Hi, we keep getting the same question from small grounds contractors: who trims the strips along walls, kerbs and graves, and the banks nobody wants to stand on? I'd like a small remote-controlled lawn trimmer they can drive from a few metres away. About 100 a year, selling near 2,900 euros, so build cost should stay under 1,600 and tooling under 5,000 for the whole machine. We assemble and wire here, with a few printers, a small mill and a lathe. Within an hour's drive there are firms for sheet metal, casting, moulding, machining, powder printing, rubber, coating and circuit boards.

It has to go in a car boot and between shrubs: at most 620 long, 460 wide, 300 high (mm), under 7 kg ready to work. Cut a strip at least 150 wide, anywhere from 30 to 75 high, flush with its own side so no fringe is left at a wall. Drive at 0.6 m/s, climb a 20 degree bank and stay put there when stopped. One wheel may ride 40 mm higher than its neighbour without another lifting, and the running gear must clear a 30 mm stone. Expect wet grass and showers.

It runs on the 18 V, 4 Ah slide-on tool pack our customers own (80 x 62 x 130 mm, 0.6 kg): 200 W at most in straight mowing, 15 minutes a charge. The receiver of our 2.4 GHz hand transmitter is 35 x 22 x 12 mm. People will snatch it up with one hand, so allow 120 N there, and drive it into walls, so 100 N anywhere across the front. It must stop everything if the signal drops, if it tips over or if somebody grabs it.

## Design

**What the strip along the wall asks for**

The wall decides the layout. The machine must cut where its own wheels run, on a bank, with 18 V and a 7 kg limit. At 6 kg, a 20 degree slope pulls back with 59 N × sin 20° = 20 N, and grass adds about 6 N of rolling drag. On 65 mm wheel radius that is 0.42 N·m at each of four wheels.

The other loads are 120 N up on one handle and 100 N back on the front bumper, at worst at its tip.

**Where the cutter goes**

A cutter under the middle is the simplest and best protected. But with a 168 mm circle in a machine 407 mm wide over the tyres, it leaves about 120 mm uncut beside the wall. A cutter ahead of the front wheels reaches the edge, but its guard and lift would meet every wall first and take the 100 N. Its 178 mm guard would also leave only 442 of the 620 mm for the chassis.

So the head hangs on the right, between the axles. The wheelbase of 324 mm leaves 194 mm between the tyres for the guard. The battery hangs on the left panel and offsets much of the head's weight.

Line suits kerbs and gravestones better than a steel blade. Two ends of 1.6 mm line at 11,000 rpm give π × 0.168 × 183 = 97 m/s at the tip. The motor turns 700 rpm a volt, 12,600 rpm at 18 V, so the governor has room to hold speed until the pack runs low. At 0.1 N·m it delivers 115 W.

**Raising the head without tilting it**

A single arm would tilt the cut by as much as it swings, here 30 degrees. Four links of 111 mm form a parallelogram and keep the head level. They swing from 30 degrees below level up to level, which moves the line from 27 to 82 mm above the ground. The price is 15 mm of sideways drift.

The wall sets the links' length. Links of 100 mm on the same pivots would leave the line 13 mm inside the tyres' side at the lowest cut. Those of 111 mm carry the head 12 mm further out and swing less for the same lift, so the line reaches that side even there. The skids sit 20 mm inward of the guard's middle, which keeps them clear of the tyres.

The links are 14 × 3 mm aluminium 6061, laser cut and reamed. One servo pushes a 45 mm crank from a 20 mm horn. At a quarter of its stall torque, 0.8 N·m, it gives about 0.8 × 45/20 = 1.8 N·m at the links. A head of about 0.9 kg needs 9 N × 0.111 m = 1.0 N·m, less what a small tension spring takes.

The servo only lifts. A 14 mm slot in the push link lets the head ride up about 33 mm over a bump, but never past the lift's upper stop. Sloping skids at both ends of the guard start that movement.

**Four wheels on uneven ground**

A rigid frame lifts a tyre in every rut, and springs at four wheels cost parts. Instead the front axle rocks 8 degrees each way on one 8 mm pin. Over the 334 mm track that is 46 mm between the front wheels.

Steered front wheels need a linkage and room to swing. At 30 degrees of lock the tyre's shoulder moves 21 mm inward, and at a 48 mm cut only 12.5 mm separate it from the head's skid. So the machine skids round. With a grip of 0.7, turning on the spot takes at most about 10 N at each tyre, or 0.65 N·m. The 37 mm brushed gear motors are rated at 0.8 N·m and 100 rpm.

Tyre load would act on the gearbox bush with a 44 mm lever. A turned stub axle therefore carries the wheel on a sealed 688 bearing, 13 mm from the tyre's middle. A milled 5 mm plate locates gearbox and bearing carrier from one zero.

**Shells without moulds**

There are some twenty plastic shapes. A tooling budget of 5,000 euros leaves little over 200 for each, which buys no injection mould, so most are printed. The plain side panels and the tail shell are ASA filament, the cheaper way. Sloping covers, axle housings, bulkheads, guard and motor housing are PA12 powder, which needs no supports and leaves no filament steps on the slopes.

Printed pieces scatter over long distances. Where one piece carries both pegs of a pair, the second peg's seat is a slot, and the screws of shells, lower nose and saddle pass coarse holes. Threads in printed pieces are melted-in inserts, except for the tapping screws of board and speed controller.

The bumpers are hollow HDPE with 3 mm walls, rotationally moulded, which needs only simple moulds. A 100 N blow at the front one's tip, 130 mm outside its support, gives 13 N·m on a section modulus of 5,500 mm³, or 2.4 MPa.

The handles are 10 mm stainless bar on a 4 mm aluminium top plate. They stand outside the plate's screw rows, so 120 N on one handle becomes 120 × 113.5/98 = 139 N on the near row, or 35 N for each of four inserts.

**Keeping stones in and heat out**

The guard is a pan with a skirt. Its outer part is a flap that folds upright for edging, and one thumb screw fixes it in either position. A knife in the skirt trims the line to 84.5 mm radius, 1.5 mm short of the flap.

The motor stands in a closed housing, away from clippings. Its heat leaves through a 116 × 84 × 3 mm aluminium plate, bare underneath where the line head's vanes blow across it.

**Stopping, wiring and water**

Key switch and stop button lie in series with the coils of all four relays. At rest the arming relay opens the throttle lead, and two relays short the wheel motors as a brake. Handles and top plate form a touch electrode, and the board carries a tilt sensor.

The board and the cutter's speed controller sit in the tail, the receiver in the nose. Leads cross the cutting bay in a closed trough. The 6 mm cutter cable swings between the two inner pivot rods like a fifth link, with 106 mm free. Its bend radius, about 27 mm by estimate, is 4.5 diameters, where moving drag-chain cables usually want 7.5. A longer loop or a more flexible cable must be found, and then needs an endurance test.

Covers have a lip behind the seam and a foam strip at the inner edge, and both bays drain.

**Building it and getting back in**

Wheel drives come first, then the axles, then tail and nose. The rear bulkhead is the base. It takes the tail, servo and links, then the front half is pegged to it and the side panels close the body. Head, flap, top plate, covers, bumpers and wheels follow.

In service the line cap snaps off. Four screws free the bonnet and two the tail lid. With a wheel, its hexagon and three screws off, a bearing carrier draws out and bares the coupling's set screws.

**Check against the brief**

- Size: met. 553 of 620 mm long, 256 of 300 high, and 427 of 460 wide with the head at its widest.
- Mass: about 6.0 kg by estimate, to be weighed. That leaves 1.0 kg for the parking brakes below.
- Strip and height: met, 168 mm wide where 150 is asked, and 27 to 82 mm high for 30 to 75.
- Flush cutting: met with the flap up. At a 48 mm cut the line reaches 129 + 84 = 213 mm from the machine's middle. At 30 mm the links draw it in by 8 mm, to 205, and the tyres end at 203.5, so once the line has worn by 2 mm the driver must restart it to feed more. At 75 mm it reaches 218, so there the driver keeps the tyres 15 mm off the wall.
- Speed: met, 0.68 m/s at the rated 100 rpm, against 0.6.
- 20 degree bank: torque met, 0.42 of 0.8 N·m. Grip on wet grass is to be tested.
- Staying put: missed. Shorted motors still let it creep, by estimate 2 cm/s. Before release each wheel motor must get a spring-applied parking brake that current releases, good for twice an even share of the full 7 kg, since the tyres are not loaded alike: 2 × 69 N × sin 20° × 0.065 m / 4 = 0.77 N·m at the wheel. It costs parts, some watts and room in the axle housings. A make that fits has to be found, and a place for it behind the motors, where plugs and cables lie.
- Uneven ground: met, 46 mm against 40.
- 30 mm stone: met under the running gear, with 36 mm below the front axle's lid screws. At the lowest cut the guard hangs at 19 mm, and only the 30 mm wide skids ride over things.
- Pack and receiver: met, drawn at 80 × 62 × 130 and 35 × 22 × 12 mm.
- Power: 144 W for the cutter and 38 W for the wheels on the bank, about 182 W. That leaves 18 W of the 200 for the four parking brakes, servo and electronics; to be tested. In thick grass the cutter's 12 A peak alone is 216 W, so its current must be capped lower.
- Run time: 4 Ah at 12 A, all motors at rated current, is 20 minutes, or 18 if those 18 W add 1 A; to be tested.
- 120 N on a handle and 100 N on the bumper: to be tested. The sums above cover only the bumper's section and the top plate's inserts.
- Stop functions: to be tested, above all the touch stop. The top plate is powder coated, so contact under the handle screws must be checked, and so must gloved hands. A hand on guard, bumper or battery isn't sensed; the buyer must say whether those need electrodes too.
- Wet grass and showers: to be tested.
- Cost: not costed. Quotes for all parts, parking brakes and bumper moulds must be held against 1,600 euros a machine and 5,000 for tooling. Printed shells, simple bumper moulds, brushed motors without encoders and a single hobby servo serve it.

Two hazards stay open. Without power the head sinks to its lower stop, and with the flap up the line is open to the side. That can hurt a bystander, so a label on the top plate calls for eye protection and keeps others 15 m away, as with hand-held line trimmers. The manual must say the same before release. What flies out on that side has to be tested, and so has the line's run-down while the head sinks. The buyer must be asked whether 15 m can be kept free; if not, the open side needs a shield.

The model doesn't have the four parking brakes yet.

design.py (build123d, millimetres) builds the pieces and their assembly, and ends with product, the parts list, where each made piece names the folder of its shop programs. Its other words: bodies: what moves as one, the first standing still; joins: how the copies of a body hold; joints: a tree, each at 0 in the pose drawn; after: joints that move first; holds_by: the pair that keeps a setting, or hand, or load; stops: copies that meet at the end of a range; loops: pins that close a linkage; rolls: how it runs on the floor; springs: their two ends; cables: drawn only; order: each copy with the way it comes from, and how far; show: about six seconds of the product at work; comes_out: pulls right out; along: threaded on before the wire is fixed; yearly: how many are made in a year; spec: the ratings, loads, sizes and flows of such a product; drives: what moves each axis; tools: tool points with their payload. Part 1 of 4:

FILE: design.py
"""Four driven wheels, a rocking front axle, and a line head on a parallelogram lift.

X points forward, Y left, Z up. Body and head pieces are drawn about the point on the ground between the axles.
"""

from functools import cache
from math import acos, atan2, cos, degrees, dist, hypot, radians, sin, tan

from build123d import *


# ---------------------------------------------------------------- sizes

WALL = 2.5  # printed shells
SEAM = 0.3  # gap between printed covers
PEG_D, PEG_PLAY = 5, 0.3  # pegs that locate the printed pieces on each other
PEG_SLOT = 1.2  # where one piece has both pegs of a pair, the second stands in a slot, so much longer than wide, for the prints' shrinkage

# Wheels
AXLE_X, AXLE_Z, TYRE_Y = 162, 65, 167
TYRE_W, TYRE_SHOULDER, TREAD, TREAD_BLOCKS, SIDE_KNOBS = 73, 18, 2.5, 24, 18
RIM_LIP_R, RIM_BED_R, RIM_BORE_R, RIM_W, RIM_LIP_T, SPOKES = 40, 36.5, 34, 59, 2, 6
HUB_HEX, HUB_HEX_L, HUB_WEB = 12, 6, 3.5  # 12 mm hobby wheel hexagon
REAR_SPOKE = 30

# Centre body
MID_X, MID_Y, BELLY, TOP = 66, 83.5, 122, 216
PANEL_T, PLATE_T, TUNNEL_X, WINDOW_TOP = 5, 4, 37, 201
FRAME_Y, FRAME_TOP = MID_Y - PANEL_T, TOP - PLATE_T
SCREW_XS, SCREW_ZS, TOP_SCREW_Y = (44, 57.5), (140, 197.5), 49
SHELL_SCREW_Y, SHELL_SCREW_ZS, SHELL_GRIP = 67, (130, 186), 6
HANDLE_D, HANDLE_SPAN, HANDLE_Y, HANDLE_RISE, HANDLE_BEND = 10, 120, 64.5, 35, 15
HANDLE_TAP, HANDLE_DRILL = 10, 13
LABEL_L, LABEL_W, LABEL_T = 90, 50, 0.3  # warning label between the handles
HARNESS_Y, HARNESS_Z, HARNESS_D = 66, 160, 18  # cable way through both bulkheads
TROUGH_Y, TROUGH_TOP, STRUT_W = 54.5, 173, 8.5  # cable trough and strut, which span the cutting bay
BAY_PEGS_YZ, BAY_PEG_L, SLOT_BOSS_D, PANEL_PEG_X, PANEL_PEG_Z, PANEL_PEG_L = ((57.5, 127.5), (-74, 207)), 4, 9.5, 51, 168, 3
LEDGE_W, LEDGE_Y = 6, 70  # carries the gasket under the inner edge of bonnet and tail lid
HANDLE_POCKET, HANDLE_POCKET_H, TERMINAL_T, TERMINAL_L = 10.6, 4, 0.8, 14
CUTTER_WAY_Y, CUTTER_WAY_Z, SOCKET_THREAD, SOCKET_NOSE, SOCKET_TAIL, PLUG_NUT_L, PLUG_D, PLUG_ARM = 35, 192, 16, 10, 12, 11, 18, 32  # M12 power connector
PLUG_SLOPE, SAG_Y, SAG_Z, SAG_SLOPE = 15, -30, 152, 35  # the plug points at the head, and the cable sags between them
TAIL_WAY_Y = -24  # right edge of the tail's opening for the servo and the cutter's leads
GRIP_HOLE, GRIP_FLATS, GRIP_HEAD, GRIP_WALL = 12, 10.8, 15, 2.2  # strain relief bushing for a 6 mm cable
GROMMET_HOLE, GROMMET_D, GROMMET_WALL, LEAD_D, LEAD_OFF = 12, 16, 1.5, 3.5, 2  # split grommet for two motor cables

# Nose and tail
END_X = 239
NOSE_Y, NOSE_R, NOSE_BREAK, NOSE_FALL, NOSE_FACET, NOSE_TIP_FACET = 39.5, 14, 74, 24.7, 8, 3.5
BONNET_DROP, BONNET_KNEE_X, BONNET_RISE = 18.5, 179.5, 14.5
BONNET_SCREWS_XY = ((94.5, 63), (144.5, 49))
TAIL_Y, TAIL_R, TAIL_BREAK, TAIL_FALL, TAIL_FACET = 48, 6, 82, 9.6, 2.5
TAIL_SEAM_Z, TAIL_SEAM_FALL, LID_SCREW_XS = 201, 9.2, (88, 224)
LENS_H, LENS_TOP_X, LENS_FOOT_X = 10, 140, 146
STOP_TABS, ROCKER_TABS, KEY_TABS = [[(x, side * y, z) for side in (-1, 1)] for x, y, z in ((-4.4, 6.6, -34), (0, 3.5, -22), (0, 2.5, -25))]  # tips of the switches' terminals
STOP_Y, ROCKER_Y, SWITCH_Z, KEY_X, KEY_Z = 18, -20, 143, -118, 176
LIP_T, LIP_H, LIP_PLAY, DRAIN_X, DRAIN_Y, DRAIN_D = 1.5, 4, 0.5, 84, 45, 3  # the lips behind the covers' seams, and the drains under them
BOARD_X, BOARD_Y, BOARD_Z, BOARD_L, BOARD_W, BOARD_T, BOARD_EDGE, BOARD_R, BOARD_SCREW_HOLE = -147, -5, 133, 100, 94, 1.6, 4.5, 3, 3.2
# The board's sockets, from BOARD_X on the centre line
SOCKETS = {"battery": (43.5, 20), "cutter": (44.5, 2), "throttle": (44.5, -10), "servo": (44.5, -23), "front right": (29, -46), "front left": (11, -46), "rear right": (-7, -46), "rear left": (-25, -46),
           "stop": (-45.5, 22), "rocker": (-45.5, -22), "key": (-45.5, 11), "receiver": (-26, 37.5), "handles": (32, 37.5)}
RECEIVER_X, RECEIVER_Y, RECEIVER_SIZE, SHELF_Z = 125, -14, (35, 22, 12), BOARD_Z  # the shelves keep the electrics off the floor
COUPLER_X, COUPLER_Y, COUPLER_SIZE = 116, 12, (18, 9, 7)  # each half of the front axle's connector
ESC_X, ESC_Y, ESC_SIZE, ESC_EARS, ESC_EAR_T = -83, -36, (24, 42, 11), 49, 2  # the cutter's speed controller
FRONT_WAY_Y, REAR_WAY_X, REAR_WAY_Y = 18, -168, 50  # motor leads

# Axle housings, lower nose, saddle and bumpers
CASE_X, CASE_Y, CASE_LOW, CASE_TOP, CASE_FACET = 35, 120, 42, 95, 12
FACET_FROM_Y, FACET_TO_Y = 45, 100
ROCK_Z, ROCK, ROCK_PIN_D, ROCK_PIN_L, ROCK_PIN_EDGE, ROCK_BUSH_D = 80, 8, 8, 100, 0.3, 10
HATCH_X, HATCH_Y, HATCH_RIM, HATCH_T = 23, 24, 12, 3
GASKET_T, GASKET_GAP, SEAL_RIM, COLLAR_D = 1.5, 1, 6, 7  # closed-cell foam, squeezed by a third down to hard collars
CASE_END = CASE_Y - GASKET_GAP
CHIN_X, CHIN_INSET, CHIN_LOW, FORK_X, FORK_ROOF = 93, 1.5, 58, 40, 109.5
CHIN_SLOT_Y, CHIN_SLOT_TOP = 21.5, 101
CHIN_DRAINS = ((108, 0), (226, -29), (226, 29))
STOP_LUGS_X = ((148, 166), (178, 202))
CHEEK_X, CHEEK_T, CHEEK_RIM, CHEEK_SCREW_ZS = 213.5, 3, 2, (111, 65)
BULGE_X, BULGE_Y, BULGE_Z, FLARE_SCREW_X, FLARE_SCREW_Y = 119, 70, 105, 24.5, 92
BUFFER_X, BUFFER_YS, BUFFER_TOP = 119.5, (-114, -88), 83  # a skid that is knocked along the machine lands on these ribs
BUMPER_R, BUMPER_LOW = 2.5, 52
BUMPER_WALL, RIVET_HOLE, RIVET_HEAD_D, RIVET_HEAD_T = 3, 6, 9, 1  # M4 rivet nuts
TONGUE_T, TONGUE_X, TONGUE_Y, TONGUE_SCREW_Y = 6, 269, 44, 32
TONGUE_LOW = BUMPER_LOW - RIVET_HEAD_T - TONGUE_T
# y, inner face, outer face, underside, top
FRONT_BUMPER = ((34, END_X, 276.5, BUMPER_LOW, 91), (65, END_X, 276.5, BUMPER_LOW, 103), (94, 233, 272, 53, 103), (166, 232, 260.5, 55.5, 103), (190, 232, 257.5, 56.5, 87))
REAR_BUMPER = ((65, END_X, 276.5, BUMPER_LOW, 102), (94, 235, 272, 54, 102), (166, 235, 263, 61, 103), (190, 235, 260, 65, 98))

# Wheel drive, measured outward from the gearbox's face
GEARBOX_D, GEARBOX_L, CAN_D, CAN_L, SHAFT_OFF, GEARBOX_RING = 37, 26.5, 35.8, 50, 7, 31
D_SHAFT, D_SHAFT_L, D_FLAT, D_FLAT_L, GEAR_BOSS_D, GEAR_BOSS_H = 6, 21, 5.5, 12, 12, 6
MOTOR_PLUG, MOTOR_SOCKET_Y, MOTOR_SOCKET_H = (7, 4, 8), -5, 5.5
MOUNT_T, MOUNT_RECESS, MOUNT_FLOOR, MOUNT_CBORE, MOUNT_R, MOUNT_PLAY = 5, 1, 2, 6, 4, 0.1
MOUNT_SCREWS_XY = [(x, y) for x in (-28.5, 28.5) for y in (-16.5, 11)]
CARRIER_D, CARRIER_T, CARRIER_RING, CARRIER_NOSE_D, CARRIER_BORE, CARRIER_END = 37, 4.5, 31, 22, 14.25, 41
CARRIER_ROOM, CARRIER_ROOM_TO, CARRIER_LIP, CARRIER_PLAY = 17, 25, 1, 0.02  # the outer ring floats, and the carrier draws off over bearing and hexagon
BEARING_BORE, BEARING_D, BEARING_W = 8, 16, 5  # 688-2RS
AXLE_SPACER_BORE, AXLE_SPACER_L = 8.1, 5  # the wheel nut clamps hexagon, this spacer and the inner ring to the axle's shoulder
FELT_T, FELT_SQUEEZE = 3, 0.3
COUPLING_D, COUPLING_FROM, COUPLING_TO, SET_SCREWS_AT, SET_SCREW_L = 15, 6.5, 23, (11, 17), 5
COUPLING_DEPTH = D_SHAFT_L - COUPLING_FROM  # the stub axle is pushed home on the shaft's end
SLEEVE_D, STUB_D, STUB_THREAD, STUB_END = 10, 6, 4, 57.5
CROSS_PIN_D, PIN_SEAT, PIN_SLOT, PIN_SLOT_DEPTH = 2, 1.98, 2.1, 4
HUB_FACE = TYRE_Y - CASE_Y + 0.5
HEX_AT = HUB_FACE - HUB_HEX_L
CROSS_PIN_AT, BEARING_AT = HEX_AT + PIN_SLOT_DEPTH / 2, HEX_AT - AXLE_SPACER_L - BEARING_W

# Lift
LINK_L, LINK_W, LINK_T, LINK_X, LINK_SLOPE = 111, 14, 3, 31, 18  # so long that the line is flush with the tyres at the lowest cut
ROD_Y, ROD_ZS, ROD_D, ROD_EDGE, ROD_TAP, ROD_DRILL = -160, (148.5, 85.5), 6, 0.15, 9, 12
PIVOT_Y = ROD_Y + LINK_L * cos(radians(LINK_SLOPE))
PIVOT_ZS = [z + LINK_L * sin(radians(LINK_SLOPE)) for z in ROD_ZS]
PIVOT_ROD_X, PIVOT_SEAT_X, PIVOT_PLAY = 41, 54, 0.5  # with its clips off, a rod slides far enough either way to free a link
LINK_BUSH_D, LINK_EYE, CLIP_X, CLIP_GROOVE, CLIP_T, CLIP_SLOT = 8, 4.1, 29.8, 5, 0.7, 0.75  # DIN 6799 clips
RUN, PRESS = 0.04, 0.03  # play of a rod in its bush; what a reamed seat in nylon is smaller than its bush
LIFT_DOWN, LIFT_UP = 12, 18  # degrees each way
CRANK_L, CRANK_ROOT, CRANK_TIP = 45, 20, 11
STOP_AT, STOP_D, STOP_PAD_D, STOP_PAD_T = 30, 11, 22, 8  # hard stops beside the crank
SERVO_X, SERVO_Y, SERVO_Z, HORN_L = -47, 14, 165, 20
SERVO_L, SERVO_W, SERVO_EARS, SERVO_HOLES, SERVO_AX, SERVO_UP, SERVO_DOWN = 40.4, 20, 54.5, (49.5, 10), 10.1, 10, 26.7  # standard 40 x 20 servo
PUSH_L, PUSH_W, PUSH_PIN_D, PUSH_EYE, SLIDER_D, SLIDER_PLAY, FLOAT = 58, 12, 4, 4.1, 5.5, 0.25, 14  # the slot lets the head ride up 33 mm over a bump
SPRING_ARM, SPRING_EYE, ANCHOR_X, ANCHOR_Y, ANCHOR_Z = 20, 4, 27, 24, 200
SPRING_D, SPRING_WIRE, SPRING_COILS, SPRING_FREE = 6, 0.7, 60, 52  # takes a quarter of the head's weight at most

# Head
HEAD_Y, HEAD_W, HEAD_R, HEAD_TOP, LID_TOP, HEAD_SCREW = -122.5, 57, 5, 158, 164, 21.5
EAR_X, EAR_TIP_Y, EAR_BUSH_D, EAR_EDGE = 16.5, -168, 10, 1
LID_RIM, LID_LAP, POST_D, POST_LOW, POST_FLOOR = 1.1, 3, 8.4, 155, 3  # the lid laps over an upstand of the wall
CATCH_W, CATCH_Z = 14, 130
GUARD_TOP, GUARD_LOW, GUARD_T, GUARD_X, GUARD_Y, GUARD_FLAT_X, GUARD_FLAT_Y = 75.5, 40, 3, 89, 95.5, 39, 42.5
FLAP_FACET, NOTCH_Y, NOTCH_XS = 6, -179.5, (38, 49)
HINGE_Y, HINGE_Z, HINGE_X, HINGE_D, HINGE_L, HINGE_REACH, HINGE_T = -156, 82.5, 69.5, 9, 27, 9.5, 1.5
KNOB_Y, KNOB_D, KNOB_H, KNOB_L, KNOB_TURNS = -175.5, 14.5, 6, 10, 15
SPINDLE_Y = HEAD_Y - 6.5  # as far out as the housing allows, for edging
CUTTER_D, CUTTER_H, CUTTER_RING, CUTTER_BOSS_D, CUTTER_BOSS_H, CUTTER_SHAFT, CUTTER_SHOULDER, CUTTER_STUD = 36, 43, 25, 16, 6, 8, 7, 12
CUTTER_BASE, CUTTER_PLATE_EYE = GUARD_TOP - GUARD_T, CUTTER_BOSS_D + 0.3
CUTTER_PLATE_L, CUTTER_PLATE_W, CUTTER_PLATE_T, CUTTER_PLATE_R, CUTTER_PLATE_Y = 116, 84, 3, 14, -110  # the motor's heat sink, bare in the blast of the line
HUB_D, HUB_L, HUB_T, HUB_BORE, HUB_POCKET = 24, 5, 2, 8.1, 18  # slinger cup
LINE_HEAD_D, LINE_HEAD_LOW, LINE_HEAD_TOP, LINE_CAP_T, VANES, VANE_H, EYELET_D = 58, 41, 66, 3, 8, 2.5, 5
LINE_Z, LINE_D, CUT_D, SPOOL_D, WINDING_D = 48, 1.6, 168, 50, 47
SKID_YS, SKID_X, SKID_TOE, SKID_KNEE, SKID_SCREW_Z, SKID_SCREW_PITCH, SKID_FLOOR = (-118, -88), 117, 38.5, 60.5, 67, 18, 4  # inward of the head's middle, clear of the tyres
KNIFE_W, KNIFE_L, KNIFE_T, KNIFE_BEVEL, KNIFE_LOW, KNIFE_HOLES = 14, 29, 1.5, 25, 41, ((8.5, 14), (8.5, 5))
HEAD_WAY_X, HEAD_WAY_Z, HEAD_COLUMN_D, HEAD_COLUMN_L = 0, 149, 10, 10  # at the lowest cut the cable still leaves above the lower pivot rod
DUCT_W, DUCT_DEPTH, DUCT_T, DUCT_ZS = 10, 4, 1.5, (90, 118)  # holds the motor's three leads off its turning bell

# Slide-on battery and its holder
PACK_W, PACK_Y, PACK_D, PACK_LOW, PACK_TOP, PACK_R = 80, 89, 62, 98, 228, 15
HOLDER_W, HOLDER_TOP, RAIL_X, LIP_X, LIP_Y, RAIL_Y = 74, 204, 31, 27, 97, 102.5
CONTACT_W, CONTACT_LOW, CONTACT_TOP, CONTACT_Z, BLADE_X, BLADE_TOP = 36, 125, 140, 132.5, 12, 153
CONTACT_FLANGE, CONTACT_PLAY, TAB_Y = 2.5, 0.2, 79.5
LATCH_Z, LATCH_W, LATCH_TRAVEL, HOLDER_T = 194, 24, 3.5, 3.5
MOUTH, MOUTH_H = 2, 3.5  # lead-in of the holder's slot

# Screws by thread: ISO 10642, ISO 7380 and ISO 4762 heads, key size, heat-set insert length, clearance hole
SUNK_HEAD = {3: 6.72, 4: 8.96}
BUTTON_HEAD = {3: (5.7, 1.65), 4: (7.6, 2.2), 5: (9.5, 2.75)}
CAP_HEAD = {3: 5.5, 4: 7}
KEY = {3: 2, 4: 2.5, 5: 3}
INSERT = {3: 5, 4: 6, 5: 7}
CLEAR = {3: 3.4, 4: 4.5, 5: 5.5}
COARSE = {3: 3.6, 4: 4.8}  # ISO 273 coarse, for screws that stand far apart in two printed pieces
TAPPING_D, TAPPING_PILOT = 2.9, 2.3

SIDES = (-1, 1)
UP = (Align.CENTER, Align.CENTER, Align.MIN)
DOWN = (Align.CENTER, Align.CENTER, Align.MAX)
CUT = Mode.SUBTRACT
ABOUT = Rot(0, 0, 180)

# ---------------------------------------------------------------- places and common features


def at(x, y, z, way=(0, 0, 1)):
    """A place whose z axis points out of the work."""
    return Location(Plane((x, y, z), z_dir=way))


def sunk(places, depth):
    return [place * Pos(0, 0, -depth) for place in places]


def about(places):
    """From the frame in which the tail is drawn to the product's."""
    return [ABOUT * place for place in places]


def ring(d, count, start=0):
    return [(d / 2 * cos(radians(start + 360 * k / count)), d / 2 * sin(radians(start + 360 * k / count))) for k in range(count)]


def falling(x, z, angle):
    """The plane through x, z that falls toward +x."""
    return Plane((x, 0, z), x_dir=(cos(radians(angle)), 0, -sin(radians(angle))), z_dir=(sin(radians(angle)), 0, cos(radians(angle))))


def facet(a, b, c):
    """The plane through three corners, facing up."""
    normal = (Vector(b) - Vector(a)).cross(Vector(c) - Vector(a))
    return Plane(a, z_dir=normal if normal.Z > 0 else -normal)


def both_sides(half):
    """An outline that is symmetric about the x axis, from its left half."""
    return [*half, *[(x, -y) for x, y in half[::-1]]]


def outline(points):
    """The points of a face, always counter-clockwise."""
    turn = sum(a[0] * b[1] - b[0] * a[1] for a, b in zip(points, [*points[1:], points[0]]))
    return list(points) if turn > 0 else list(points)[::-1]


def polygon(points, mode=Mode.ADD):
    return Polygon(*outline(points), align=None, mode=mode)


def block(xs, ys, zs, mode=Mode.ADD):
    with Locations([(sum(xs) / 2, sum(ys) / 2, sum(zs) / 2)]):
        Box(abs(xs[1] - xs[0]), abs(ys[1] - ys[0]), abs(zs[1] - zs[0]), mode=mode)


def bosses(places, d, depth):
    with Locations(*places):
        Cylinder(d / 2, depth, align=DOWN)


def holes(places, d, depth):
    with Locations(*places):
        Cylinder(d / 2, depth, align=DOWN, mode=CUT)


def lead_in(places, d, size=0.4):
    with Locations(*places):
        Cone(d / 2, d / 2 + size, size, align=DOWN, mode=CUT)


def pegs(places, length):
    bosses(sunk(places, 0.6), PEG_D, length - 0.6)
    with Locations(*places):
        Cone(PEG_D / 2, PEG_D / 2 - 0.6, 0.6, align=DOWN)


def peg_seats(first, second, depth, mouth=0):
    """A round hole for the first peg, and for the second a slot that points at it."""
    d, seat = PEG_D + PEG_PLAY, Plane(second.position, x_dir=first.position - second.position, z_dir=Plane(second).z_dir)
    holes([first], d, depth)
    with BuildSketch(seat) as slot:
        SlotCenterToCenter(PEG_SLOT, d)
    extrude(slot.sketch, -depth, mode=CUT)
    if mouth:
        lead_in([first], d, mouth)
        with BuildSketch(seat) as flare:
            SlotCenterToCenter(PEG_SLOT, d + 2 * mouth)
        extrude(flare.sketch, -mouth, taper=45, mode=CUT)


def insert_seats(places, m):
    holes(places, m + 1, INSERT[m] + 2.5)


def countersinks(places, m, depth):
    holes(places, CLEAR[m], depth)
    lead_in(places, CLEAR[m], (SUNK_HEAD[m] - CLEAR[m]) / 2)


def counterbores(places, m, d, depth, height, series=CLEAR):
    """Clearance holes under the places, and room for the heads above them."""
    holes(places, series[m], depth)
    holes(sunk(places, -height), d, height)


def grip_seats(places):
    """Holes with two flats for the strain relief bushings, in a wall that is thinned round them."""
    holes(sunk(places, GRIP_WALL - WALL), GRIP_HEAD + 1.5, WALL - GRIP_WALL)
    with BuildSketch(*[Plane(place) for place in places]) as section:
        Circle(GRIP_HOLE / 2)
        Rectangle(GRIP_HOLE, GRIP_FLATS, mode=Mode.INTERSECT)
    extrude(section.sketch, -GRIP_WALL, mode=CUT)


def grommet_seats(places):
    holes(places, GROMMET_HOLE, WALL)
    holes(sunk(places, GROMMET_WALL), GROMMET_D + 2, WALL - GROMMET_WALL)


def turned(points):
    """A solid of revolution about z, from its (radius, z) corners."""
    with BuildPart() as part:
        with BuildSketch(Plane.XZ):
            polygon(points)
        revolve(axis=Axis.Z)
    return part.part


def half_width(x, tip_y, inset=0):
    """Half the width of the nose or tail at x."""
    taper = (MID_Y - tip_y) / (END_X - MID_X)
    return MID_Y - taper * (x - MID_X) - inset * hypot(1, taper)


def flank(x, z, side, tip_y, inset=0):
    """The plane of the nose's or tail's side at x: its x runs toward the tip."""
    taper = (MID_Y - tip_y) / (END_X - MID_X)
    return Plane((x, side * half_width(x, tip_y, inset), z), x_dir=(1, -side * taper, 0), z_dir=(taper, side, 0))


def plan(tip_y, r, start=MID_X, inset=0, short=None):
    """The nose or tail from above, tapering toward +x."""
    end = END_X - (inset if short is None else short)
    with BuildSketch() as sketch:
        polygon(both_sides([(start, half_width(start, tip_y, inset)), (end, half_width(end, tip_y, inset))]))
        fillet(sketch.vertices().group_by(Axis.X)[-1], r)
    return sketch.sketch


NOSE_ROOF = falling(NOSE_BREAK, TOP, NOSE_FALL)
TAIL_ROOF = falling(TAIL_BREAK, TOP, TAIL_FALL)
TAIL_SEAM = falling(MID_X, TAIL_SEAM_Z, TAIL_SEAM_FALL)


def on_roof(roof, x, y):
    return at(x, y, TOP - (x - roof.origin.X) * roof.z_dir.X / roof.z_dir.Z, roof.z_dir)


# Each screw's place: under its head, or on top of it if countersunk. The tail is drawn toward +x and turned about.
PANEL_SCREWS = [at(end * x, side * MID_Y, z, (0, side, 0)) for end in SIDES for side in SIDES for x in SCREW_XS for z in SCREW_ZS]
TOP_SCREWS = [at(end * x, side * TOP_SCREW_Y, TOP) for end in SIDES for side in SIDES for x in SCREW_XS]
HANDLE_SCREWS = [at(end * HANDLE_SPAN / 2, side * HANDLE_Y, FRAME_TOP, (0, 0, -1)) for end in SIDES for side in SIDES]
SHELL_SCREWS = [at(end * (MID_X - SHELL_GRIP), side * SHELL_SCREW_Y, z, (-end, 0, 0)) for end in SIDES for side in SIDES for z in SHELL_SCREW_ZS]
TERMINAL = HANDLE_SCREWS[1].position
BAY_PEGS = [at(TUNNEL_X + BAY_PEG_L, y, z, (1, 0, 0)) for y, z in BAY_PEGS_YZ]
PANEL_PEGS = [at(end * PANEL_PEG_X, side * (FRAME_Y + PANEL_PEG_L), PANEL_PEG_Z, (0, side, 0)) for end in SIDES for side in SIDES]
LEDGE_TOP = TOP - WALL - GASKET_GAP
SHELL_PEGS = [at(end * (MID_X + WALL), side * 45, 135, (end, 0, 0)) for end in SIDES for side in SIDES]
CHIN_PEGS = [at(108, side * 30, BELLY + WALL) for side in SIDES]
SADDLE_PEGS = [at(175, side * 20, BELLY + WALL) for side in SIDES]
COVER_SINK, COVER_SEAT = 0.4, WALL + 0.1  # the seats lie a little deeper than the wall, for the steps of the printed slopes
BONNET_SCREWS = sunk([on_roof(NOSE_ROOF, x, side * y) for x, y in BONNET_SCREWS_XY for side in SIDES], COVER_SINK)
LID_SCREWS = sunk([on_roof(TAIL_ROOF, x, 0) for x in LID_SCREW_XS], COVER_SINK)
CHIN_SCREWS = [at(x, side * y, BELLY + WALL) for x, y in ((108, 50), (186, 32)) for side in SIDES]
SADDLE_SCREWS = [at(x, side * y, BELLY + WALL) for x, y in ((140, 50), (210, 30)) for side in SIDES]
FLARE_SCREWS = [at(AXLE_X + end * FLARE_SCREW_X, side * FLARE_SCREW_Y, CASE_TOP + 6) for end in SIDES for side in SIDES]
CHEEK_SCREWS = [Location(flank(CHEEK_X, z, side, NOSE_Y, CHIN_INSET).offset(CHEEK_T)) for side in SIDES for z in CHEEK_SCREW_ZS]
BUMPER_SCREWS = [at(x, side * TONGUE_SCREW_Y, TONGUE_LOW, (0, 0, -1)) for x in (249, 262) for side in SIDES]
COVER_SCREWS, FLOOR_SCREWS, ALL_BUMPER_SCREWS = BONNET_SCREWS + about(LID_SCREWS), CHIN_SCREWS + about(SADDLE_SCREWS), BUMPER_SCREWS + about(BUMPER_SCREWS)
RIVET_NUTS = sunk(ALL_BUMPER_SCREWS, TONGUE_T + RIVET_HEAD_T)
HATCH_LOW = CASE_LOW - GASKET_GAP - HATCH_T
HATCH_SCREWS = [at(AXLE_X + end * (HATCH_X + 5.5), side * (HATCH_Y + 5.5), HATCH_LOW, (0, 0, -1)) for end in SIDES for side in SIDES]
PIN_ENDS = [at(AXLE_X + end * ROCK_PIN_L / 2, 0, ROCK_Z, (end, 0, 0)) for end in SIDES]
ROCK_BUSHES = [at(AXLE_X + end * (FORK_X - 1.3), 0, ROCK_Z, (end, 0, 0)) for end in SIDES]
BOARD_HOLES = [(end * (BOARD_L / 2 - BOARD_EDGE), BOARD_Y + side * (BOARD_W / 2 - BOARD_EDGE)) for end in SIDES for side in SIDES]
BOARD_SCREWS = [at(BOARD_X + x, y, BOARD_Z + BOARD_T) for x, y in BOARD_HOLES]
ESC_SCREWS = [at(ESC_X, ESC_Y + side * ESC_EARS / 2, SHELF_Z + ESC_EAR_T) for side in SIDES]
HOLDER_SCREWS = [at(end * 24, MID_Y + HOLDER_T, z, (0, 1, 0)) for end in SIDES for z in (146, 184)]
STOP_BUTTON = at(-END_X, STOP_Y, SWITCH_Z, (-1, 0, 0))
ROCKER = Location(Plane((-END_X, ROCKER_Y, SWITCH_Z), x_dir=(0, -1, 0), z_dir=(-1, 0, 0)))
KEY_SWITCH = ABOUT * Location(flank(-KEY_X, KEY_Z, -1, TAIL_Y))
GROMMETS = [at(AXLE_X, FRONT_WAY_Y, CASE_TOP), at(REAR_WAY_X, REAR_WAY_Y, BELLY), at(AXLE_X, FRONT_WAY_Y, BELLY + WALL)]
GRIPS = sunk([at(HEAD_WAY_X, HEAD_Y + HEAD_W / 2, HEAD_WAY_Z, (0, 1, 0))], WALL - GRIP_WALL)
CUTTER_SOCKET = Location(Plane((-TUNNEL_X, CUTTER_WAY_Y, CUTTER_WAY_Z), x_dir=(0, -cos(radians(PLUG_SLOPE)), -sin(radians(PLUG_SLOPE))), z_dir=(1, 0, 0)))

# Wheel drives, front right to rear left: z outward along the wheel's axis, y up.
DRIVES = [Location(Plane((end * AXLE_X, side * CASE_Y, AXLE_Z), x_dir=(-side, 0, 0), z_dir=(0, side, 0))) for end in (1, -1) for side in SIDES]
SPINDLES = [drive * Rot(0, 0, turn) for drive, turn in zip(DRIVES, (0, 0, REAR_SPOKE, REAR_SPOKE))]
GEARBOX_HOLES = [(x, y + SHAFT_OFF) for x, y in ring(GEARBOX_RING, 6, 90)]
CARRIER_HOLES = ring(CARRIER_RING, 3, 30)
MOUNT_SCREWS = [drive * Pos(x, y, MOUNT_T) for drive in DRIVES for x, y in MOUNT_SCREWS_XY]

# Lift. A link's x runs from its inner pivot to the head, its y along the crank.
ALONG = Vector(0, -cos(radians(LINK_SLOPE)), -sin(radians(LINK_SLOPE)))
LINKS = [Location(Plane((x, PIVOT_Y, z), x_dir=ALONG, z_dir=(1, 0, 0))) for z in PIVOT_ZS for x in (-LINK_X - LINK_T, LINK_X)]
LINK_BUSHES = [at(end * LINK_X, PIVOT_Y, z, (-end, 0, 0)) for z in PIVOT_ZS for end in SIDES]
CLIPS = [Location(Plane((end * CLIP_X, PIVOT_Y, z), x_dir=(0, 1, 0), z_dir=(-end, 0, 0))) for z in PIVOT_ZS for end in SIDES]
EAR_BUSHES = [at(end * HEAD_W / 2, ROD_Y, z, (end, 0, 0)) for z in ROD_ZS for end in SIDES]
ROD_ENDS = [at(end * (LINK_X + LINK_T), ROD_Y, z, (end, 0, 0)) for z in ROD_ZS for end in SIDES]


def crank_pin(lift):
    """y and z of the crank's pin, with the head raised by that angle."""
    return PIVOT_Y + CRANK_L * sin(radians(LINK_SLOPE - lift)), PIVOT_ZS[0] - CRANK_L * cos(radians(LINK_SLOPE - lift))


def horn_angle(lift):
    """The servo horn's direction about x, from +y."""
    y, z = crank_pin(lift)
    span = dist((y, z), (SERVO_Y, SERVO_Z))
    return degrees(atan2(z - SERVO_Z, y - SERVO_Y) + acos((span**2 + HORN_L**2 - PUSH_L**2) / (2 * span * HORN_L)))


CRANK_PIN = Vector(-LINK_X, *crank_pin(0))
HORN_PIN = Vector(-LINK_X, SERVO_Y + HORN_L * cos(radians(horn_angle(0))), SERVO_Z + HORN_L * sin(radians(horn_angle(0))))
PUSH_PINS = [at(*pin, (1, 0, 0)) for pin in (HORN_PIN, CRANK_PIN)]
PUSH_LINK = Location(Plane(HORN_PIN + Vector(0.9, 0, 0), x_dir=CRANK_PIN - HORN_PIN, z_dir=(1, 0, 0)))
SERVO = Location(Plane((SERVO_X, SERVO_Y, SERVO_Z), x_dir=(0, -1, 0), z_dir=(1, 0, 0)))
HORN = SERVO * Rot(0, 0, horn_angle(0) + 180)
SERVO_MID = SERVO_AX - SERVO_L / 2
SERVO_EAR_HOLES = [(SERVO_MID + end * SERVO_HOLES[0] / 2, side * SERVO_HOLES[1] / 2) for end in SIDES for side in SIDES]
SERVO_SCREWS = [SERVO * Pos(x, y, 3) for x, y in SERVO_EAR_HOLES]
SPRING_HOOK = (LINKS[1] * Pos(0, -SPRING_ARM, LINK_T / 2)).position
SPRING_ANCHOR = Vector(ANCHOR_X, ANCHOR_Y, ANCHOR_Z)
SPRING_WAY = (SPRING_ANCHOR - SPRING_HOOK).normalized()
SPRING_FROM, SPRING_TO = SPRING_HOOK + SPRING_WAY * SPRING_EYE, SPRING_ANCHOR - SPRING_WAY * SPRING_EYE
SPRING_L = (SPRING_TO - SPRING_FROM).length

# Head
HEAD_CORNERS = [(end * HEAD_SCREW, side * HEAD_SCREW) for end in SIDES for side in SIDES]
HEAD_LID_SCREWS = [at(x, HEAD_Y + y, POST_LOW + POST_FLOOR) for x, y in HEAD_CORNERS]
PLATE_LOW, GUARD_GRIP = CUTTER_BASE - CUTTER_PLATE_T, GUARD_T + CUTTER_PLATE_T
GUARD_SCREWS = [at(x, HEAD_Y + y, PLATE_LOW, (0, 0, -1)) for x, y in HEAD_CORNERS]
CUTTER = Pos(0, SPINDLE_Y, CUTTER_BASE)
CUTTER_SCREWS_XY = ring(CUTTER_RING, 4, 45)
CUTTER_SCREWS = [at(x, SPINDLE_Y + y, PLATE_LOW, (0, 0, -1)) for x, y in CUTTER_SCREWS_XY]
HUB_LOW = CUTTER_BASE - CUTTER_SHOULDER - HUB_T
EYELETS = [at(end * LINE_HEAD_D / 2, 0, LINE_Z, (end, 0, 0)) for end in SIDES]
SKIDS = [Pos(0, sum(SKID_YS) / 2, 0) * Rot(0, 0, turn) for turn in (180, 0)]
SKID_HOLES = [at(GUARD_X + SKID_FLOOR, side * SKID_SCREW_PITCH / 2, SKID_SCREW_Z, (1, 0, 0)) for side in SIDES]
SKID_SCREWS = [skid * hole for skid in SKIDS for hole in SKID_HOLES]
KNIFE = Location(Plane((0, SPINDLE_Y + CUT_D / 2 + 0.5, KNIFE_LOW + KNIFE_L), x_dir=(1, 0, 0), z_dir=(0, 1, 0)))  # its edge lies nearest the spindle, and its bevel faces the skirt
KNIFE_SCREWS = [KNIFE * at(x, y, 0, (0, 0, -1)) for x, y in KNIFE_HOLES]
DUCT_Y = HEAD_Y + HEAD_W / 2 - WALL - DUCT_DEPTH / 2
FIXED_LEAVES = [Pos(end * (HINGE_X + HINGE_L / 4), HINGE_Y, GUARD_TOP) for end in SIDES]
MOVING_LEAVES = [Pos(end * (HINGE_X - HINGE_L / 4), HINGE_Y, GUARD_TOP) * ABOUT for end in SIDES]
HINGE_SCREWS = [leaf * Pos(0, HINGE_REACH, HINGE_T) for leaf in FIXED_LEAVES + MOVING_LEAVES]
CATCH_Y = HINGE_Y - (HINGE_Z - GUARD_TOP)  # where the raised flap lies
CATCH = at(0, CATCH_Y, CATCH_Z, (0, -1, 0))
KNOB_NUT = at(0, KNOB_Y, GUARD_TOP - KNOB_L + 0.5, (0, 0, -1))

# ---------------------------------------------------------------- centre body


def side_panel(side):
    with BuildPart() as panel:
        block((-MID_X, MID_X), (side * FRAME_Y, side * MID_Y), (BELLY, TOP))
        chamfer(panel.faces().sort_by(Axis.Y)[-1 if side > 0 else 0].edges(), 0.5)
        countersinks([p for p in PANEL_SCREWS if p.position.Y * side > 0], 4, PANEL_T)
        sockets = [p * Rot(180, 0, 0) for p in sunk(PANEL_PEGS, PANEL_PEG_L) if p.position.Y * side > 0]
        holes(sockets, PEG_D + PEG_PLAY, PANEL_PEG_L + 0.25)
        lead_in(sockets, PEG_D + PEG_PLAY)
    return panel.part


def make_right_panel():
    with BuildPart() as panel:
        add(side_panel(-1))
        with BuildSketch(Plane.XZ.offset(FRAME_Y)):
            with Locations((0, BELLY)):
                RectangleRounded(2 * TUNNEL_X, 2 * (WINDOW_TOP - BELLY), 3)
        extrude(amount=PANEL_T, mode=CUT)
    return panel.part


def make_left_panel():
    with BuildPart() as panel:
        add(side_panel(1))
        seats = sunk(HOLDER_SCREWS, HOLDER_T)
        bosses(sunk(seats, 1), 11, 9)
        insert_seats(seats, 4)
        holes([at(side * BLADE_X, MID_Y, CONTACT_Z, (0, 1, 0)) for side in SIDES], 8, PANEL_T)
    return panel.part


def make_top_plate():
    with BuildPart() as plate:
        Box(2 * MID_X - 2 * SEAM, 2 * FRAME_Y - 2 * SEAM, PLATE_T, align=UP)
        fillet(plate.edges().filter_by(Axis.Z), 1)
        countersinks([at(p.position.X, p.position.Y, PLATE_T) for p in TOP_SCREWS], 4, PLATE_T)
        holes([at(p.position.X, p.position.Y, PLATE_T) for p in HANDLE_SCREWS], CLEAR[5], PLATE_T)
    return plate.part


def make_handle():
    x = HANDLE_SPAN / 2
    with BuildPart() as handle:
        with BuildLine(Plane.XZ):
            FilletPolyline((-x, 0), (-x, HANDLE_RISE), (x, HANDLE_RISE), (x, 0), radius=HANDLE_BEND)
        with BuildSketch():
            with Locations((-x, 0)):
                Circle(HANDLE_D / 2)
        sweep()
        feet = [at(end * x, 0, 0, (0, 0, -1)) for end in SIDES]
        holes(feet, 5, HANDLE_TAP)
        holes(feet, 4.2, HANDLE_DRILL)
    return handle.part


def bulkhead(end):
    """A tray across the body, open toward the nose or tail, that carries the panels and the inner pivots."""
    own = lambda places: [p for p in places if p.position.X * end > 0]
    depth = (end * TUNNEL_X, end * MID_X)
    with BuildPart() as frame:
        block(depth, (-FRAME_Y, FRAME_Y), (BELLY, FRAME_TOP))
        block((end * (TUNNEL_X + WALL), end * MID_X), (WALL - FRAME_Y, FRAME_Y - WALL), (BELLY + WALL, FRAME_TOP - WALL), CUT)
        for side in SIDES:
            for z in SCREW_ZS:
                block(depth, (side * (FRAME_Y - 10), side * FRAME_Y), (z - 5.5, z + 5.5))
            block(depth, (side * (TOP_SCREW_Y - 5.5), side * (TOP_SCREW_Y + 5.5)), (FRAME_TOP - 10, FRAME_TOP))
            block(depth, (side * TOP_SCREW_Y, side * FRAME_Y), (FRAME_TOP - 6, FRAME_TOP))
            block(depth, (side * SHELL_SCREW_Y, side * FRAME_Y), (SHELL_SCREW_ZS[1] - 2, SCREW_ZS[1]))
        block((end * MID_X, end * (MID_X + LEDGE_W)), (-LEDGE_Y, LEDGE_Y), (FRAME_TOP - WALL, LEDGE_TOP))
        pegs(own(PANEL_PEGS), PANEL_PEG_L + 1)
        tubes = sunk(own(SHELL_SCREWS), SHELL_GRIP + TUNNEL_X - MID_X)
        bosses(tubes, 12.5, MID_X - TUNNEL_X)
        pegs(own(SHELL_PEGS), MID_X - TUNNEL_X + WALL)
        mouth = LINK_X + LINK_T + PIVOT_PLAY
        pivots = [at(end * mouth, PIVOT_Y, z, (-end, 0, 0)) for z in PIVOT_ZS]
        bosses(pivots, LINK_W, PIVOT_SEAT_X + WALL - mouth)
        holes(pivots, ROD_D + 0.2, PIVOT_SEAT_X - mouth)
        lead_in(pivots, ROD_D + 0.2)
        counterbores(own(SHELL_SCREWS), 4, 8, SHELL_GRIP, MID_X - TUNNEL_X - SHELL_GRIP, COARSE)
        insert_seats(sunk(own(PANEL_SCREWS), PANEL_T) + sunk(own(TOP_SCREWS), PLATE_T), 4)
        holes([p * Rot(180, 0, 0) for p in own(HANDLE_SCREWS)], HANDLE_POCKET, HANDLE_POCKET_H)  # room for the heads of the handle screws
        holes([at(end * TUNNEL_X, HARNESS_Y, HARNESS_Z, (-end, 0, 0))], HARNESS_D, WALL)
    return frame.part


def make_front_bulkhead():
    with BuildPart() as frame:
        add(bulkhead(1))
        eye = [at(ANCHOR_X - LINK_T / 2, ANCHOR_Y, ANCHOR_Z, (-1, 0, 0))]
        bosses(eye, 2 * SPRING_EYE, LINK_T)
        block((ANCHOR_X - LINK_T / 2, TUNNEL_X), (ANCHOR_Y + 2, ANCHOR_Y + 12), (ANCHOR_Z - SPRING_EYE, ANCHOR_Z + SPRING_EYE))
        holes(eye, 3, LINK_T)
        trough, strut = [p * Rot(180, 0, 0) for p in sunk(BAY_PEGS, BAY_PEG_L)]
        bosses([strut], STRUT_W, BAY_PEG_L + WALL)
        bosses([trough], SLOT_BOSS_D, BAY_PEG_L + WALL)
        peg_seats(strut, trough, BAY_PEG_L + 0.5, 0.4)  # the round hole is the one beside the pivot rods
    return frame.part


def make_cover_gasket():
    with BuildPart() as gasket:
        Box(LEDGE_W, 2 * LEDGE_Y, GASKET_T, align=UP)
    return gasket.part


def make_rear_bulkhead():
    seat = Plane(SERVO)
    taper = atan2((CRANK_ROOT - CRANK_TIP) / 2, CRANK_L)
    reach = CRANK_ROOT / 2 - STOP_AT * tan(taper) + STOP_D / 2 / cos(taper)
    with BuildPart() as frame:
        add(bulkhead(-1))
        with BuildSketch(seat.offset(-8)):
            with Locations((SERVO_MID, 0)):
                Rectangle(SERVO_EARS + 3 + 2 * WALL, SERVO_W + 2 + 2 * WALL)
        extrude(amount=8 - SERVO_X - TUNNEL_X)
        with BuildSketch(seat):
            with Locations((SERVO_MID, 0)):
                Rectangle(SERVO_EARS + 3, SERVO_W + 2)
        extrude(amount=-SERVO_X - TUNNEL_X, mode=CUT)
        with BuildSketch(seat):
            with Locations((SERVO_MID, 0)):
                Rectangle(SERVO_L + 0.6, SERVO_W + 0.6)
            with Locations((SERVO_AX, 0)):
                Rectangle(4, 5)  # notch for the lead
        extrude(amount=-8, mode=CUT)
        holes(sunk(SERVO_SCREWS, 3), 4, 8)
        stops = [LINKS[0] * Rot(0, 0, -lift) * Pos(way * reach, STOP_AT, LINK_T - 0.5) for lift, way in ((LIFT_UP, 1), (-LIFT_DOWN, -1))]
        bosses(stops, STOP_D, TUNNEL_X - LINK_X)
        bosses(sunk(stops, TUNNEL_X - LINK_X - 0.5), STOP_PAD_D, STOP_PAD_T)
        holes([CUTTER_SOCKET], SOCKET_THREAD + 0.3, WALL)
        # Trough and strut butt on the front bulkhead and are pegged into it; the left panel closes the trough
        bay = (-TUNNEL_X, TUNNEL_X)
        block(bay, (TROUGH_Y, FRAME_Y), (BELLY, TROUGH_TOP))
        block(bay, (TROUGH_Y + WALL, FRAME_Y), (BELLY + WALL, TROUGH_TOP - WALL), CUT)
        block(bay, (TROUGH_Y, BAY_PEGS_YZ[0][0] + 3), (BELLY, BAY_PEGS_YZ[0][1] + 3))
        block(bay, (-FRAME_Y, STRUT_W - FRAME_Y), (FRAME_TOP - STRUT_W, FRAME_TOP))
        pegs(BAY_PEGS, BAY_PEG_L)
        # Room for the handles' terminal, and the way down for its wire
        ys, tip = (TERMINAL.Y - 4, TERMINAL.Y + 4), TERMINAL.X + TERMINAL_L
        block((TERMINAL.X, tip), ys, (FRAME_TOP - HANDLE_POCKET_H, FRAME_TOP), CUT)
        block((tip, -TUNNEL_X - WALL), ys, (FRAME_TOP - 6, FRAME_TOP), CUT)
    return frame.part


# ---------------------------------------------------------------- nose and tail


@cache
def hull(tip_y, r, break_x, fall, bevel, tip_bevel, wall=0):
    """The nose or tail as one solid, or with a wall the room inside it. A bevel runs round its sloping roof."""
    roof = falling(break_x, TOP, fall).offset(-wall)
    drop = bevel * cos(radians(fall)) - 0.4 * wall
    with BuildPart() as crown:
        extrude(plan(tip_y, max(r - 0.6 * bevel - wall, 2), MID_X, bevel + 0.6 * wall, tip_bevel + wall), TOP + 20)
        split(bisect_by=roof, keep=Keep.BOTTOM)
    with BuildPart() as solid:
        extrude(Pos(0, 0, BELLY + wall) * plan(tip_y, r - wall, MID_X, wall), TOP)
        split(bisect_by=roof.offset(-drop), keep=Keep.BOTTOM)
        loft([part.faces().filter_by(roof)[0] for part in (solid, crown)], ruled=True)
        split(bisect_by=Plane.XY.offset(TOP - wall), keep=Keep.BOTTOM)
    return solid.part


NOSE = (NOSE_Y, NOSE_R, NOSE_BREAK, NOSE_FALL, NOSE_FACET, NOSE_TIP_FACET)
TAIL = (TAIL_Y, TAIL_R, TAIL_BREAK, TAIL_FALL, TAIL_FACET, TAIL_FACET)


def bonnet_cut(gap):
    """All that lies above the bonnet's seam."""
    seam = lambda x: TOP - BONNET_DROP + gap - (x - NOSE_BREAK) * tan(radians(NOSE_FALL))
    rise = seam(BONNET_KNEE_X) + (END_X - BONNET_KNEE_X) * tan(radians(BONNET_RISE))
    with BuildPart() as room:
        with BuildSketch(Plane.XZ):
            polygon([(MID_X, seam(MID_X)), (BONNET_KNEE_X, seam(BONNET_KNEE_X)), (END_X, rise), (END_X, TOP + 9), (MID_X, TOP + 9)])
        extrude(amount=MID_Y + 9, both=True)
    return room.part


def shell_end(end, top):
    """Inside a shell that is being built: the wall and the screw bosses that meet the bulkhead."""
    block((MID_X, MID_X + WALL), (1.5 - MID_Y, MID_Y - 1.5), (BELLY, top))
    for side in SIDES:
        with BuildSketch(Plane.XZ.offset(side * SHELL_SCREW_Y)) as section:
            low, high = SHELL_SCREW_ZS
            polygon([(MID_X, BELLY), (MID_X + 10, BELLY), (MID_X + 10, low + 5.5), (MID_X, low + 5.5)])
            polygon([(MID_X, high - 16), (MID_X + 10, high - 5), (MID_X + 10, high + 5.5), (MID_X, high + 5.5)])
        extrude(section.sketch, 5.5, both=True)
    insert_seats(sunk(SHELL_SCREWS[4:], SHELL_GRIP), 4)
    peg_seats(*SHELL_PEGS[2:], WALL)
    holes([at(MID_X, end * HARNESS_Y, HARNESS_Z, (-1, 0, 0))], HARNESS_D, 10)

def make_nose_shell():
    with BuildPart() as rim:  # where the bonnet's wall and bevel lie
        add(bonnet_cut(0))
        add(hull(*NOSE, WALL + 0.3), mode=CUT)
        extrude(plan(NOSE_Y, 5, MID_X, NOSE_FACET + WALL), TOP, mode=CUT)
    with BuildPart() as lugs:  # under the bonnet screws
        for place in BONNET_SCREWS:
            x, y, z = place.position
            side, wall_y = y / abs(y), half_width(x - 9, NOSE_Y, WALL) + 1
            with BuildSketch(Plane.YZ.offset(x - 9)):
                polygon([(y - side * 5, z + 6), (y - side * 5, z - 14), (side * wall_y, z - 20 - wall_y + abs(y)), (side * wall_y, z + 6)])
            extrude(amount=13)
        add(hull(*NOSE, WALL / 2), mode=Mode.INTERSECT)
        split(bisect_by=NOSE_ROOF.offset(-COVER_SEAT), keep=Keep.BOTTOM)
        add(rim.part, mode=CUT)
    with BuildPart() as groove:
        add(bonnet_cut(0))
        add(hull(*NOSE, WALL + LIP_PLAY), mode=CUT)
    with BuildPart() as lip:  # rises behind the bonnet's seam and turns the roof's water back out
        add(hull(*NOSE, WALL / 2))
        add(hull(*NOSE, WALL + LIP_PLAY + LIP_T), mode=CUT)
        add(bonnet_cut(-LIP_H), mode=Mode.INTERSECT)
        add(bonnet_cut(LIP_H), mode=CUT)
        add(groove.part, mode=CUT)
    with BuildPart() as shell:
        add(hull(*NOSE))
        add(hull(*NOSE, WALL), mode=CUT)
        add(bonnet_cut(0), mode=CUT)
        add(lugs.part)
        add(lip.part)
        shell_end(1, TOP - BONNET_DROP + 2)
        insert_seats(sunk(BONNET_SCREWS, COVER_SEAT - COVER_SINK), 3)
        holes(CHIN_SCREWS, COARSE[4], WALL)
        peg_seats(*CHIN_PEGS, WALL)
        # Cable way, drains and shelves
        grommet_seats(GROMMETS[2:])
        holes([at(DRAIN_X, side * DRAIN_Y, BELLY + WALL) for side in SIDES], DRAIN_D, WALL)
        for x, y, (length, width, _) in ((RECEIVER_X, RECEIVER_Y, RECEIVER_SIZE), (COUPLER_X - COUPLER_SIZE[0] / 2, COUPLER_Y, COUPLER_SIZE)):
            with Locations((x, y, SHELF_Z)):
                Box(length - 4, width - 2, SHELF_Z - BELLY - 1, align=DOWN)
    return shell.part


def make_bonnet():
    with BuildPart() as bonnet:
        add(hull(*NOSE))
        for side in SIDES:  # the bevel runs out to the body's corner
            edge = half_width(NOSE_BREAK, NOSE_Y)
            corner = [(NOSE_BREAK, side * edge, TOP - NOSE_FACET), (NOSE_BREAK, side * half_width(NOSE_BREAK, NOSE_Y, NOSE_FACET), TOP), (MID_X, side * MID_Y, TOP)]
            with BuildPart():
                extrude(Pos(0, 0, TOP - NOSE_FACET - 1) * plan(NOSE_Y, NOSE_R), NOSE_FACET + 1)
                block((MID_X, NOSE_BREAK), (0, side * MID_Y), (BELLY, TOP), Mode.INTERSECT)
                split(bisect_by=facet(*corner), keep=Keep.BOTTOM)
        add(hull(*NOSE, WALL), mode=CUT)
        add(bonnet_cut(SEAM), mode=Mode.INTERSECT)
        holes(sunk(BONNET_SCREWS, -COVER_SINK), SUNK_HEAD[3] + 0.6, COVER_SINK)
        countersinks(BONNET_SCREWS, 3, WALL)
    return bonnet.part


def lens_cut(gap):
    """The band under the lid's seam that the lamp lens fills."""
    seam = lambda x: TAIL_SEAM_Z - (x - MID_X) * tan(radians(TAIL_SEAM_FALL))
    height = LENS_H - gap / 3  # room for the glue
    with BuildPart() as band:
        with BuildSketch(Plane.XZ):
            polygon([(LENS_TOP_X + gap, seam(LENS_TOP_X + gap)), (LENS_FOOT_X + gap, seam(LENS_FOOT_X + gap) - height), (END_X + 1, seam(END_X + 1) - height), (END_X + 1, seam(END_X + 1))])
        extrude(amount=MID_Y, both=True)
    return band.part


def make_tail_shell():
    with BuildPart() as posts:  # under the lid screws
        bosses([at(x, 0, TOP) for x in LID_SCREW_XS], 11, TOP - BELLY - 1)
        block((MID_X + 1, LID_SCREW_XS[0]), (-WALL / 2, WALL / 2), (BELLY + 1, SERVO_Z - SERVO_W))
        split(bisect_by=TAIL_ROOF.offset(-COVER_SEAT), keep=Keep.BOTTOM)
    with BuildPart() as shell:
        add(hull(*TAIL))
        add(hull(*TAIL, WALL), mode=CUT)
        split(bisect_by=TAIL_SEAM, keep=Keep.BOTTOM)
        add(lens_cut(0), mode=CUT)
        shell_end(-1, TAIL_SEAM_Z - 1)
        add(posts.part)
        for y, start in ((0, LID_SCREW_XS[1]), (-2 * STOP_Y + 3, END_X - 12)):  # ribs that take a blow on the stop button
            block((start, END_X - 1), (y - WALL / 2, y + WALL / 2), (BELLY + 1, SWITCH_Z + 17))
        insert_seats(sunk(LID_SCREWS, COVER_SEAT - COVER_SINK), 3)
        holes(SADDLE_SCREWS, COARSE[4], WALL)
        peg_seats(*SADDLE_PEGS, WALL)
        # Openings and board posts
        with BuildSketch(Plane.YZ.offset(MID_X)):
            left, right = SERVO_AX - SERVO_L - SERVO_Y - 8, -TAIL_WAY_Y
            with Locations(((left + right) / 2, TOP)):
                RectangleRounded(right - left, 2 * (TOP - SERVO_Z) + SERVO_W + 4, 3)
        extrude(amount=WALL, mode=CUT)
        holes(about(sunk(GROMMETS[1:2], -WALL)), GROMMET_D + 1, WALL)
        holes([at(DRAIN_X, side * DRAIN_Y, BELLY + WALL) for side in SIDES], DRAIN_D, WALL)
        for place, d in ((STOP_BUTTON, 16.2), (ROCKER, 20), (KEY_SWITCH, 12.2)):
            holes([ABOUT * place], d, WALL + 0.1)
        feet = about(sunk(BOARD_SCREWS, BOARD_T) + sunk(ESC_SCREWS, ESC_EAR_T))
        bosses(feet, 7.5, BOARD_Z - BELLY - 1)
        holes(feet, TAPPING_PILOT, 9)
    return shell.part


def make_tail_lid():
    inner, start = WALL + LIP_PLAY + LIP_T, MID_X + WALL + 1
    with BuildPart() as lip:  # locates the lid, backs the lens and turns splashes down the wall
        extrude(plan(TAIL_Y, TAIL_R - 1, start, 1), TOP)
        split(bisect_by=TAIL_SEAM.offset(SEAM + 1), keep=Keep.TOP)
        extrude(plan(TAIL_Y, TAIL_R - WALL - LIP_PLAY, start, WALL + LIP_PLAY), TOP)
        extrude(plan(TAIL_Y, TAIL_R - inner, MID_X, inner), TOP, mode=CUT)
        split(bisect_by=TAIL_SEAM.offset(-LIP_H), keep=Keep.TOP)
        split(bisect_by=TAIL_SEAM.offset(LIP_H), keep=Keep.BOTTOM)
    with BuildPart() as lid:
        add(hull(*TAIL))
        add(hull(*TAIL, WALL), mode=CUT)
        split(bisect_by=TAIL_SEAM.offset(SEAM), keep=Keep.TOP)
        add(lip.part)
        holes(sunk(LID_SCREWS, -COVER_SINK), SUNK_HEAD[3] + 0.6, COVER_SINK)
        countersinks(LID_SCREWS, 3, WALL)
    return lid.part


def make_lamp_lens():
    with BuildPart() as lens:
        add(hull(*TAIL))
        add(hull(*TAIL, WALL), mode=CUT)
        add(lens_cut(SEAM), mode=Mode.INTERSECT)
    return lens.part


def chin(wall):
    """The fork under the nose, or with a wall the room inside it."""
    with BuildPart() as solid:
        extrude(Pos(0, 0, CHIN_LOW + wall) * plan(NOSE_Y, NOSE_R - CHIN_INSET - wall, CHIN_X + wall, CHIN_INSET + wall, 0.5 + wall), BELLY - CHIN_LOW - wall)
        block((AXLE_X - FORK_X - wall, AXLE_X + FORK_X + wall), (-MID_Y, MID_Y), (0, FORK_ROOF + wall), CUT)
        with BuildSketch(Plane.YZ.offset(AXLE_X + ROCK_PIN_L / 2 - wall)):
            RectangleRounded(2 * (CHIN_SLOT_Y + wall), 2 * (CHIN_SLOT_TOP + wall), 2 + wall)
        extrude(amount=END_X - AXLE_X, mode=CUT)
    return solid.part


def make_lower_nose():
    rest = lambda y: ROCK_Z + (CASE_TOP - ROCK_Z) / cos(radians(ROCK)) + y * tan(radians(ROCK))
    with BuildPart() as fork:
        add(chin(0))
        add(chin(WALL), mode=CUT)
        for x0, x1 in STOP_LUGS_X:  # the rocking axle comes to rest on these
            y = half_width(x1, NOSE_Y, CHIN_INSET + 1)
            with BuildSketch(Plane.YZ.offset(x0)):
                for side in SIDES:
                    polygon([(side * y, rest(y)), (side * (y - 14), rest(y - 14)), (side * (y - 14), FORK_ROOF + 1), (side * y, FORK_ROOF + 1)])
            extrude(amount=x1 - x0)
        # Bosses and pin seats
        seats = sunk(CHIN_SCREWS, WALL)
        bosses(seats[:2], 11, BELLY - CHIN_LOW - 1)
        bosses(seats[2:], 11, BELLY - FORK_ROOF - 1)
        insert_seats(seats, 4)
        pegs(CHIN_PEGS, BELLY + WALL - CHIN_LOW - 1)
        cheeks = sunk(CHEEK_SCREWS, CHEEK_T)
        bosses(sunk(cheeks, 1), 12, 10)
        insert_seats(cheeks, 5)
        reach = AXLE_X - ROCK_PIN_L / 2 - CHIN_X
        bosses(PIN_ENDS, 20, ROCK_PIN_L / 2 - FORK_X)
        bosses(sunk(PIN_ENDS[:1], -reach), 20, reach)
        holes(sunk(PIN_ENDS[:1], -reach), 14, reach)
        holes(PIN_ENDS, ROCK_PIN_D + 0.2, ROCK_PIN_L / 2)
        lead_in(PIN_ENDS, ROCK_PIN_D + 0.2, 0.3)
        holes([at(AXLE_X, FRONT_WAY_Y, FORK_ROOF + WALL)], HARNESS_D, WALL)
        holes([at(x, y, CHIN_LOW + WALL) for x, y in CHIN_DRAINS], DRAIN_D, WALL)
    return fork.part


def tongue(start):
    """Inside a piece that is being built: the plate that a bumper's rivet nuts are screwed to."""
    block((start, TONGUE_X), (-TONGUE_Y, TONGUE_Y), (TONGUE_LOW, TONGUE_LOW + TONGUE_T))
    holes(BUMPER_SCREWS, CLEAR[4], TONGUE_T)


def make_bumper_bracket():
    top, back, rim = BELLY - 0.5, -11.8, 4
    front = [(7.5, top), (15, 92), (25, 86), (25, TONGUE_LOW)]
    with BuildPart() as bracket:
        for side in SIDES:
            cheek = flank(CHEEK_X, 0, side, NOSE_Y, CHIN_INSET)
            upright = lambda points: [(u, -side * z) for u, z in points]
            with BuildSketch(cheek):
                polygon(upright([(back, TONGUE_LOW), (back, top), *front]))
            extrude(amount=CHEEK_T + CHEEK_RIM)
            with BuildSketch(cheek.offset(CHEEK_T)):
                polygon(upright([(back, TONGUE_LOW + TONGUE_T), (back, top - rim), (5.5, top - rim + 0.5), (12, 90), (12, TONGUE_LOW + TONGUE_T)]))
            extrude(amount=CHEEK_RIM, mode=CUT)
            block((END_X - 4, END_X), (side * 39.5, side * 60), (TONGUE_LOW, 86))
        with BuildSketch(Plane.XY.offset(TONGUE_LOW)):
            polygon(both_sides([(x, half_width(x, NOSE_Y)) for x in (CHEEK_X + back + 1, END_X)]))
        extrude(amount=TONGUE_T)
        block((END_X, END_X + 9), (-MID_Y, MID_Y), (TONGUE_LOW, top), CUT)
        tongue(END_X - 1)
        with BuildSketch(Plane.YZ.offset(END_X - 0.8)):  # a key that fills the slot in the lower nose
            with Locations((0, (TONGUE_LOW + CHIN_SLOT_TOP) / 2)):
                RectangleRounded(2 * CHIN_SLOT_Y - 0.6, CHIN_SLOT_TOP - TONGUE_LOW - 0.6, 2)
        extrude(amount=-14)
        block((END_X - 15, END_X - 4), (3 - CHIN_SLOT_Y, CHIN_SLOT_Y - 3), (TONGUE_LOW + TONGUE_T, CHIN_SLOT_TOP - 3), CUT)
        holes(CHEEK_SCREWS, CLEAR[5], CHEEK_T)
    return bracket.part
